We sell small display easels to cafés, galleries and gift shops, to stand a menu, print or small canvas on a table.
We need a new low-priced tabletop easel that customers can put away flat between uses.

1. Volume is 20,000 a year. Aim for €2.50 each ex works, packed.
2. It carries a picture of up to 0.5 kg, 150 to 300 mm high and up to 12 mm thick. With the picture at rest it must not tip.
3. The picture leans back at any angle from 15 to 20 degrees, set by the user without tools.
4. Once set, by finger effort alone, it keeps its angle against an 8 N push at table level.
5. The picture's lower edge sits at least 50 mm above the table, so that cups in front do not hide it.
6. Standing, it takes up no more than 220 mm in width, 230 mm in depth and 280 mm in height, at any lean in the range.
7. It folds to no more than 300 x 220 x 40 mm, with nothing taken off.
8. It weighs no more than 150 g, to keep postage down.
9. It must not rock on an uneven café table.
10. It lives indoors, through damp summers and dry, heated winters. Any looseness must be something the user can put right by hand.
11. The maker is a small woodworking shop. It will pay for one new set of moulding knives, its saws cut no more than 60 degrees off square, and it does no metalwork.

The designer's answer:

**What a half-kilo picture asks of the easel**

The weight is only 5 N, so strength is not the problem. Balance and holding the angle are. The worst case for the angle is a 300 mm picture at 20 degrees of lean. Its centre is then about 60 mm behind the front feet, with 177 mm between front and rear contacts, so the rear foot carries 5 x 60/177 = 1.7 N. That acts 102 mm behind the pivot and tries to open the easel with 0.17 N m, if the table gives no friction.

**Three legs, not a board**

A board with a fold-out strut is the obvious rival. In beech, 150 x 240 x 6 mm is 216 cm³, or 150 g at 0.7 g/cm³. That is the whole weight allowance before there is a strut. Four legs would rock on an uneven table.

I choose two splayed front legs joined by a ledge, and a third leg swinging between their tops. Three feet always find the table. Each front leg splays 17 degrees, which puts 175 mm over the feet. At 10 degrees this would shrink to about 114 mm, and at 25 degrees it would grow to about 242 mm, past the width limit.

Two pegs could carry the picture, but they would not tie the legs together. A ledge across both legs does both jobs and makes the front a rigid A. Its middle is 180 mm below the pivot, measured down the frame.

**Holding any angle with one screw**

A hinge with a cord gives one angle, and adds a hinge and two cord fixings. Notches give steps. A friction clamp gives every angle from a single M4 screw and wing nut, which also form the axle, so I use that.

The clamp needs flat faces. Left alone, the inner sides of the front legs diverge by 34 degrees and would touch the rear leg only along an edge. So each top gets a bevel at 17 degrees to the leg's length, and the two bevels become parallel cheeks. A 13 mm thick leg allows a bevel (13 - 4.5)/sin 17° = 29 mm long and keeps a 4.5 mm tip. The pivot hole is 13 mm down the bevel and square to it, so it lies level once the leg is splayed.

The front legs are slender enough for their tops to close on the rear leg. Bending one by 0.5 mm over the 189 mm between ledge screw and pivot takes about 5 N (3 x 11,000 x 2,000 x 0.5/189³).

With the nut rubbing on wood, thread and face friction together would act at a lever of about 1.4 mm, so 0.5 N m, which I take as a fair finger torque on a wing nut, would give roughly 350 N of clamp. Two faces with friction of 0.3 at a mean radius of 7 mm would hold 2 x 0.3 x 350 x 7 = 1,470 N mm, or about 1.5 N m. That is nearly nine times what the picture asks, but only 6 N at the rear foot, 248 mm away.

So the nut turns on a steel washer. With friction of 0.15 between the steel parts, the lever is about 0.84 mm (0.11 for the pitch, 0.31 in the thread and 0.42 under the nut), and 0.5 N m gives roughly 600 N. The two faces then hold 2 x 0.3 x 600 x 7 = 2,520 N mm, or about 10 N at the rear foot.

**Keeping the rear leg out of the picture's way**

The rear leg runs 12 mm past the pivot. As it opens, that end swings forward. At 20 degrees of lean the legs are 46 degrees apart, and a square end would stand nearly 6 mm in front of the front legs, so a tall picture would rest on it. I taper the top at 50 degrees over its last 8 mm and blend it with an 8 mm radius. With the holes in line, it then stays just behind the front faces up to an opening of 50 degrees. The 0.25 mm of play around the screw in each leg can still bring it about 0.4 mm proud at 46 degrees, so the taper must grow from 8 to 9 mm long, which keeps it behind.

**One moulding for three legs**

The price and the single set of knives settle this. All three legs are 260 mm lengths of one beech moulding, 14.5 x 13 mm, with a shallow cove in one face and two chamfers and a narrow groove in the opposite one. The front legs turn the cove inward; the rear leg turns it forward. Both front legs are the same piece, because the ledge screw hole goes plainly through.

After crosscutting, the front leg is routed, since its bevel is 73 degrees off square and the saws stop at 60. The ledge screw hole is drilled in the same set-up, and the pivot hole follows in a jig. A piloted cutter then sinks a spot face round its outer end. The rear leg is tapered and drilled in one set-up.

The ledge is planed beech, 15 mm square and 190 mm long. Its eased edge leaves about 14 mm for a 12 mm picture. It needs only two blind holes in its back.

**Bought metal**

The pivot is an ISO 7045 M4 x 40 pan-head screw, which leaves about 6 mm of thread beyond the nut's boss. Under the nut lies an ISO 7089 washer, 9 mm across and 0.8 mm thick. The wing nut has a 17 mm span, with wings raked to clear the sloping leg. Two 2.5 x 25 mm wood screws hold the ledge from behind. They reach 10.5 mm into it, and their 11.5 mm pilots leave 3.5 mm of wood in front.

The outer sides of the front legs slope by 17 degrees. Straight on that slope, the head and nut would press their own seats and bend the screw: I estimate 240 MPa in all at 350 N, against a yield of 320 MPa for class 4.8, and the 472 N that the push asks would take it to about yield. So each front leg has a 10 mm spot face square to the pivot hole, which seats the head on one side and the washer on the other. This spares the screw most of its bending, and pull and twist alone come to about 90 MPa at 600 N. What bending is left is still to be tested. The head has no washer and still beds into the wood: 600 N on its 34 mm² is about 17 MPa, and the washer gives about 13, where beech takes roughly 10 across the grain. Both sides need wider washers and spot faces before release.

**Letting the legs set the frame**

The three legs are bolted together first. The rear leg sets the width between the cheeks and the bevels set the splay. With the nut tight, the ledge is glued across the front legs. Its two screws locate it and press the glue, so no clamps are needed. 

**Check against the brief**

*Cost:* not costed. One leg section, identical front legs and standard fasteners all serve it, though the washer and one more operation per front leg take back some of that saving. Parts, work and packing must be priced against the €2.50 before release.

*Picture at rest:* met, for a picture stood centrally. In the worst case, a 150 mm high, 12 mm thick picture at 15 degrees, its centre is still about 17 mm behind the front feet.

*Lean:* met. The clamp holds any angle from 15 to 20 degrees, without tools.

*Push at table level:* to be tested. The sum gives about 10 N against 8 N, where a nut rubbing on wood would hold only 6 N. With friction of 0.3 between the legs, 8 N takes 472 N of clamp (8 x 248/(2 x 0.3 x 7)), and the washer brings roughly 600 N. But if friction between the steel parts is 0.2 and not 0.15, the clamp drops to about 460 N and the foot slips just short of 8 N. To hold then too, the faces need a mean radius above 7.2 mm, so a wider moulding. Whether 0.5 N m on the nut holds the rear foot against 8 N must therefore be tested before release.

*Picture height:* met. The ledge top is at least 66 mm above the table.

*Standing size:* met. It is 190 mm wide, at most 202 mm deep (at 20 degrees) and at most 247 mm high (at 15 degrees).

*Folded size:* met, at about 262 x 190 x 32 mm, with the rear leg against the back of the ledge.

*Mass:* met, at about 130 g. The wood is some 170 cm³, or 119 g, and the metal about 8 g.

*Rocking:* met, with three feet.

*Seasons:* to be tested. If the 29 mm stack of legs between the spot faces shrinks by 1.7%, it loses about 0.5 mm, which is under one turn of the nut.

*Maker:* met. Only the legs need moulding knives, the rear leg's taper is sawn 40 degrees off square, and all metal is bought.

There are four weak spots. The ledge's front edge is ahead of the feet, by 11.5 mm at 15 degrees, so about 4 N straight down on it tips the empty easel (1.3 N x 37/11.5), and 3 to 4 N does so at an end of the ledge, at any lean. A heavy picture must be set down against the legs. The wings reach about 1 mm past the front faces when they point forward, so they should be left upright behind a tall picture. But a tight nut stops where it will, so shorter wings or a wider moulding must keep them behind. Nothing stops the rear leg from opening too far, so the user sets the stance. The buyer has yet to say whether customers can be left to take such care in loading and opening; if not, the feet must reach further forward, the ledge must be shorter and the rear leg needs a stop. Forcing the nut can bend the screw.

design.py (build123d, millimetres) builds the pieces and their assembly, and ends with product, the parts list, where each made piece names the folder of its shop programs. Its other words: bodies: what moves as one, the first standing still; joins: how the copies of a body hold; joints: a tree, each at 0 in the pose drawn; after: joints that move first; holds_by: the pair that keeps a setting, or hand, or load; lifted: off the floor for this move; stops: copies that meet at the end of a range; order: each copy with the way it comes from, and how far; show: about six seconds of the product at work; comes_out: pulls right out; carries: the load of its use; yearly: how many are made in a year; spec: the ratings, loads, sizes and flows of such a product.

FILE: design.py
from math import acos, asin, atan2, cos, degrees, hypot, radians, sin, sqrt, tan

from build123d import *


# One beech moulding makes all three legs
WIDE = 14.5  # between the two plain sides
THICK = 13  # from the coved face to the chamfered one
COVE_R, COVE_DEEP = 5, 2  # faces forward on the rear leg; inward on the front legs
GROOVE_R, GROOVE_DEEP = 2.5, 1  # narrow groove between the chamfers
CHAMFER = 2.5
EASE = 0.8  # radius of the eased edges

# Front legs
FRONT_LONG = 260
SPLAY = 17
TIP, TIP_R = 4.5, 1  # what the bevel leaves of the thickness, and the round on its edge
PIVOT_DROP = 13  # down the bevel from the tip
PIVOT_HOLE = 4.5  # M4 clearance, ISO 273
SPOT_D = 10  # spot face round its outer end, for the screw's head or the washer

# Rear leg
REAR_LONG = 260
REAR_HEAD = 12  # above the pivot
TAPER, TAPER_LONG, BLEND = 50, 8, 8  # keeps its top behind the front legs' faces, so that a tall canvas leans on them

# Ledge, glued on and screwed from behind
LEDGE_LONG, LEDGE_SIDE = 190, 15
LEDGE_DROP = 180  # from the pivot to its middle
END_EASE = 0.5  # its sawn ends are sanded round
WOOD_D, WOOD_PITCH, WOOD_LONG, WOOD_POINT = 2.5, 1.1, 25, 3  # wood screw, DIN 7996
WOOD_HEAD = (5, 2, 0.9)  # pan head: diameter, height, rim
WOOD_RECESS = (2.9, 0.7, 1.5)  # cross recess no. 1: width, arm, depth
CLEAR_HOLE = 2.8  # plain through hole, so that one leg serves left and right
PILOT, PILOT_DEEP = 1.8, 11.5  # in the ledge

# Pivot screw, ISO 7045 M4 x 40, its washer and its wing nut
THREAD, PITCH, SCREW_LONG = 4, 0.7, 40
HEAD = (8, 3.1, 1.4)  # pan head: diameter, height, rim
RECESS = (4.4, 1, 2.2)  # cross recess no. 2: width, arm, depth
WASHER = (9, 4.3, 0.8)  # ISO 7089: diameter, hole, thickness
BOSS_D, NOSE_D, BOSS_HIGH = 7, 6, 4
SPAN, NUT_HIGH, WING = 17, 11, 1.8  # the wings are raked, and so pass the sloping leg

LEAN = 17  # of the front frame, as it stands

SIN, COS, TAN = sin(radians(SPLAY)), cos(radians(SPLAY)), tan(radians(SPLAY))

# In a front leg: its bevel, about the mouth of the pivot hole, and the ledge screw
PIVOT = Vector(THICK / 2 - TIP - PIVOT_DROP * SIN, 0, FRONT_LONG - PIVOT_DROP * COS)
BEVEL = Plane(PIVOT, x_dir=(SIN, 0, COS), z_dir=(-COS, 0, SIN))
SEAT = TIP / COS + (PIVOT_DROP - SPOT_D / 2) * TAN  # from the bevel to the spot face, which runs out at its upper rim
FIXING_HIGH = PIVOT.Z - (LEDGE_DROP - PIVOT.X * SIN) / COS
FIXING_X = WIDE / 2 - PIVOT.X / COS + LEDGE_DROP * TAN  # from the middle of the ledge

# In the rear leg
REAR_DROP = REAR_LONG - REAR_HEAD
TAPER_WIDE = TAPER_LONG * tan(radians(TAPER))

# Stance: the front feet stand on an eased corner each, the rear foot on its front edge
FOOT_DROP = PIVOT.Z * COS + (PIVOT.X + THICK / 2 - EASE) * SIN
PIVOT_HIGH = (FOOT_DROP * cos(radians(LEAN)) + (WIDE / 2 - EASE) * sin(radians(LEAN))
              + EASE * hypot(SIN * cos(radians(LEAN)), sin(radians(LEAN))))
RAKE = degrees(acos(PIVOT_HIGH / hypot(REAR_DROP, THICK / 2)) + atan2(THICK / 2, REAR_DROP))

# The rear leg folds against the back of the ledge, or goes over the top until it meets its front edge
FOLDED = -degrees(atan2((WIDE - THICK) / 2, LEDGE_DROP + LEDGE_SIDE / 2))
EDGE = (WIDE / 2 + LEDGE_SIDE - EASE, LEDGE_DROP - LEDGE_SIDE / 2 + EASE)
OVER = 360 - degrees(atan2(*EDGE) + asin((THICK / 2 + EASE) / hypot(*EDGE)))

# The clamp: the head sits in one spot face, the washer in the other, with the nut on it
HEAD_X = WASHER_X = WIDE / 2 + SEAT
NUT_X = WASHER_X + WASHER[2]
NUT_RUN = 360 * (SCREW_LONG - HEAD_X - NUT_X) / PITCH  # until it leaves the thread

UPRIGHT = (Align.CENTER, Align.CENTER, Align.MIN)


def leg_section():
    """The moulding: the cove faces -x, the chamfers and the narrow groove +x."""
    with BuildSketch() as section:
        Rectangle(THICK, WIDE)
        chamfer(section.vertices().group_by(Axis.X)[-1], CHAMFER)
        with Locations((COVE_DEEP - COVE_R - THICK / 2, 0)):
            Circle(COVE_R, mode=Mode.SUBTRACT)
        fillet(section.vertices().group_by(Axis.X)[0], EASE)
        with Locations((THICK / 2 + GROOVE_R - GROOVE_DEEP, 0)):
            Circle(GROOVE_R, mode=Mode.SUBTRACT)
    return section.sketch


def make_front_leg():
    with BuildPart() as leg:
        extrude(leg_section(), FRONT_LONG)
        split(bisect_by=BEVEL, keep=Keep.BOTTOM)
        fillet(leg.edges().group_by(Axis.Z)[-1].sort_by(Axis.X)[0], TIP_R)
        with Locations(BEVEL):
            Hole(PIVOT_HOLE / 2)
        with Locations(BEVEL.offset(-SEAT)):
            Cylinder(SPOT_D / 2, SPOT_D, align=(Align.CENTER, Align.CENTER, Align.MAX), mode=Mode.SUBTRACT)
        with Locations(Plane((0, WIDE / 2, FIXING_HIGH), z_dir=(0, 1, 0))):
            Hole(CLEAR_HOLE / 2)
    return leg.part


def make_rear_leg():
    with BuildPart() as leg:
        extrude(leg_section(), REAR_LONG)
        with BuildSketch(Plane.XZ) as side:
            Polygon((-THICK / 2, 0), (THICK / 2, 0), (THICK / 2, REAR_LONG), (TAPER_WIDE - THICK / 2, REAR_LONG),
                    (-THICK / 2, REAR_LONG - TAPER_LONG), align=None)
            fillet(side.vertices().group_by(Axis.Y)[1], BLEND)
        extrude(amount=WIDE, both=True, mode=Mode.INTERSECT)
        with Locations(Plane((0, WIDE / 2, REAR_DROP), z_dir=(0, 1, 0))):
            Hole(PIVOT_HOLE / 2)
    return leg.part


def make_ledge():
    with BuildPart() as ledge:
        with BuildSketch(Plane.YZ):
            RectangleRounded(LEDGE_SIDE, LEDGE_SIDE, EASE)
        extrude(amount=LEDGE_LONG / 2, both=True)
        fillet(ledge.faces().filter_by(Axis.X).edges(), END_EASE)
        with Locations(*[Plane((x, LEDGE_SIDE / 2, 0), z_dir=(0, 1, 0)) for x in (-FIXING_X, FIXING_X)]):
            Hole(PILOT / 2, PILOT_DEEP)
    return ledge.part


def pan_head_screw(d, length, point, tip_d, head, recess):
    (head_d, high, rim), (across, arm, deep) = head, recess
    with BuildPart() as screw:
        with BuildSketch(Plane.XZ):
            with BuildLine():
                Polyline((0, high), (0, -length), (tip_d / 2, -length), (d / 2, point - length), (d / 2, 0), (head_d / 2, 0), (head_d / 2, rim))
                TangentArc((0, high), (head_d / 2, rim), tangent=(1, 0))
            make_face()
        revolve(axis=Axis.Z)
        for plane in (Plane.XZ, Plane.YZ):
            with BuildSketch(plane):
                Polygon((-across / 2, high), (-arm / 2, high - deep), (arm / 2, high - deep), (across / 2, high), align=None)
            extrude(amount=arm / 2, both=True, mode=Mode.SUBTRACT)
    return screw.part


def make_pivot_screw():
    return pan_head_screw(THREAD, SCREW_LONG, PITCH / 2, THREAD - PITCH, HEAD, RECESS)


def make_ledge_screw():
    return pan_head_screw(WOOD_D, WOOD_LONG, WOOD_POINT, WOOD_D / 10, WOOD_HEAD, WOOD_RECESS)


def make_washer():
    d, hole, thick = WASHER
    with BuildPart() as washer:
        Cylinder(d / 2, thick, align=UPRIGHT)
        Hole(hole / 2)
    return washer.part


def make_wing_nut():
    with BuildPart() as nut:
        with BuildSketch(Plane.XZ) as wing:
            Polygon((0.55 * THREAD, 0.1 * BOSS_HIGH), (NOSE_D / 2, 0.1 * BOSS_HIGH), (0.52 * SPAN, 0.78 * NUT_HIGH),
                    (0.3 * SPAN, 1.06 * NUT_HIGH), (0.55 * THREAD, 0.9 * BOSS_HIGH), align=None)
            fillet(wing.vertices().sort_by(Axis.Y)[-2:], WING / 2)
        extrude(amount=WING / 2, both=True)
        fillet(nut.edges().group_by(Axis.Y)[0] + nut.edges().group_by(Axis.Y)[-1], WING / 5)
        mirror(about=Plane.YZ)
        Cone(BOSS_D / 2, NOSE_D / 2, BOSS_HIGH, align=UPRIGHT)
        Hole(THREAD / 2)
    return nut.part


if __name__ == "__main__":
    pivot = Pos(0, 0, PIVOT_HIGH)
    frame = pivot * Rot(-LEAN, 0, 0)
    splayed = Pos(WIDE / 2, 0, 0) * Rot(0, -SPLAY, 0) * Pos(-PIVOT)
    front_leg, ledge_screw = make_front_leg(), make_ledge_screw()
    assembly = Compound(children=[
        frame * Pos(0, -(WIDE + LEDGE_SIDE) / 2, -LEDGE_DROP) * make_ledge(),  # Ledge-1
        frame * Rot(0, 0, 180) * splayed * front_leg,  # Front leg-1
        frame * splayed * front_leg,  # Front leg-2
        *[frame * Pos(x, WIDE / 2, -LEDGE_DROP) * Rot(-90, 0, 0) * ledge_screw for x in (-FIXING_X, FIXING_X)],  # Ledge screw
        pivot * Rot(RAKE, 0, 0) * Rot(0, 0, 90) * Pos(0, 0, -REAR_DROP) * make_rear_leg(),  # Rear leg-1
        pivot * Pos(-HEAD_X, 0, 0) * Rot(0, -90, 0) * make_pivot_screw(),  # Pivot screw-1
        pivot * Pos(WASHER_X, 0, 0) * Rot(0, 90, 0) * make_washer(),  # Washer-1
        pivot * Pos(NUT_X, 0, 0) * Rot(0, 90, 0) * make_wing_nut(),  # Wing nut-1
    ])

BEHIND = [0, cos(radians(LEAN)), -sin(radians(LEAN))]
OPEN = LEAN + RAKE

product = {
    "name": "Tabletop tripod easel",
    "yearly": 20000,
    "pieces": {
        "Front leg": {"folder": "front_leg", "material": "beech", "finish": "beech"},
        "Rear leg": {"folder": "rear_leg", "material": "beech", "finish": "beech"},
        "Ledge": {"folder": "ledge", "material": "beech", "finish": "beech"},
        "Ledge screw": {"bought": f"pan head wood screw DIN 7996 {WOOD_D} x {WOOD_LONG}, cross recess, steel", "material": "mild steel", "finish": "zinc steel", "grams": 0.9,
                        "threads": [{"male": True, "d": WOOD_D, "pitch": -WOOD_PITCH, "from": [0, 0, -0.4 * WOOD_LONG], "to": [0, 0, -WOOD_LONG]}]},
        "Pivot screw": {"bought": f"ISO7045 M{THREAD}x{SCREW_LONG}", "finish": "nickel"},
        "Washer": {"bought": f"plain washer ISO 7089, M{THREAD}, steel", "material": "mild steel", "finish": "nickel", "grams": 0.3},
        "Wing nut": {"bought": f"wing nut, cold-formed, M{THREAD}, span {SPAN}, steel", "material": "mild steel", "finish": "nickel", "grams": 1.6,
                     "threads": [{"male": False, "d": THREAD, "pitch": PITCH, "from": [0, 0, 0], "to": [0, 0, BOSS_HIGH]}]},
    },
    "bodies": {"frame": ["Ledge-1", "Front leg-1", "Front leg-2", "Washer-1"], "rear leg": ["Rear leg-1"], "screw": ["Pivot screw-1"], "nut": ["Wing nut-1"]},
    "joins": [["Ledge-1", "Front leg-1", "glue"], ["Ledge-1", "Front leg-2", "glue"]],
    "joints": [
        # The screw turns in its holes until the nut draws it tight; with the nut off it also pulls out and frees the rear leg
        {"name": "axle", "type": "hinge", "on": "frame", "moves": "screw", "at": [0, 0, PIVOT_HIGH], "axis": [1, 0, 0],
         "after": {"nut": 360}, "holds_by": ["Pivot screw-1", "Front leg-1"]},
        {"name": "nut", "type": "screw", "on": "screw", "moves": "nut", "at": [NUT_X, 0, PIVOT_HIGH], "axis": [1, 0, 0],
         "pitch": PITCH, "range": [0, NUT_RUN], "comes_out": True},
        {"name": "swing", "type": "hinge", "on": "frame", "moves": "rear leg", "at": [0, 0, PIVOT_HIGH], "axis": [1, 0, 0],
         "range": [FOLDED - OPEN, OVER - OPEN], "after": {"nut": 360}, "holds_by": ["Front leg-2", "Rear leg-1"], "lifted": True},
    ],
    "stops": [
        {"joint": "swing", "at": FOLDED - OPEN, "between": ["Rear leg-1", "Ledge-1"]},
        {"joint": "swing", "at": OVER - OPEN, "between": ["Rear leg-1", "Ledge-1"]},
        {"joint": "nut", "at": 0, "between": ["Wing nut-1", "Washer-1"]},
    ],
    "order": [
        # The three legs are bolted up first: the rear leg sets the fork's width, the bevels set the splay
        {"put": ["Rear leg-1"]},
        {"put": ["Front leg-1"], "from": [-1, 0, 0], "travel": 20},
        {"put": ["Front leg-2"], "from": [1, 0, 0], "travel": 20},
        {"put": ["Pivot screw-1"], "from": [-1, 0, 0], "travel": 50},
        {"put": ["Washer-1"], "from": [1, 0, 0], "travel": 20},
        {"put": ["Wing nut-1"], "from": [1, 0, 0], "travel": 20},
        # With the nut tight, the ledge is glued on; its two screws locate it and press the glue
        {"put": ["Ledge-1"], "from": [-v for v in BEHIND], "travel": 30},
        {"put": ["Ledge screw-1", "Ledge screw-2"], "from": BEHIND, "travel": 35},
    ],
    "show": [
        {"move": {"nut": 720}, "seconds": 1},
        {"move": {"swing": -OPEN}, "seconds": 1.5},
        {"move": {"swing": 10}, "seconds": 1.5},
        {"move": {"swing": 0}, "seconds": 0.8},
        {"move": {"nut": 0}, "seconds": 1.2},
    ],
    "carries": [{"on": ["Ledge-1"], "newtons": 5}],  # a 0.5 kg canvas; it also leans on the front legs
    "spec": {"size": [LEDGE_LONG, 182, 245], "grams": 130, "loads": [{"joint": "nut", "newton_metres": 0.5}]},
}
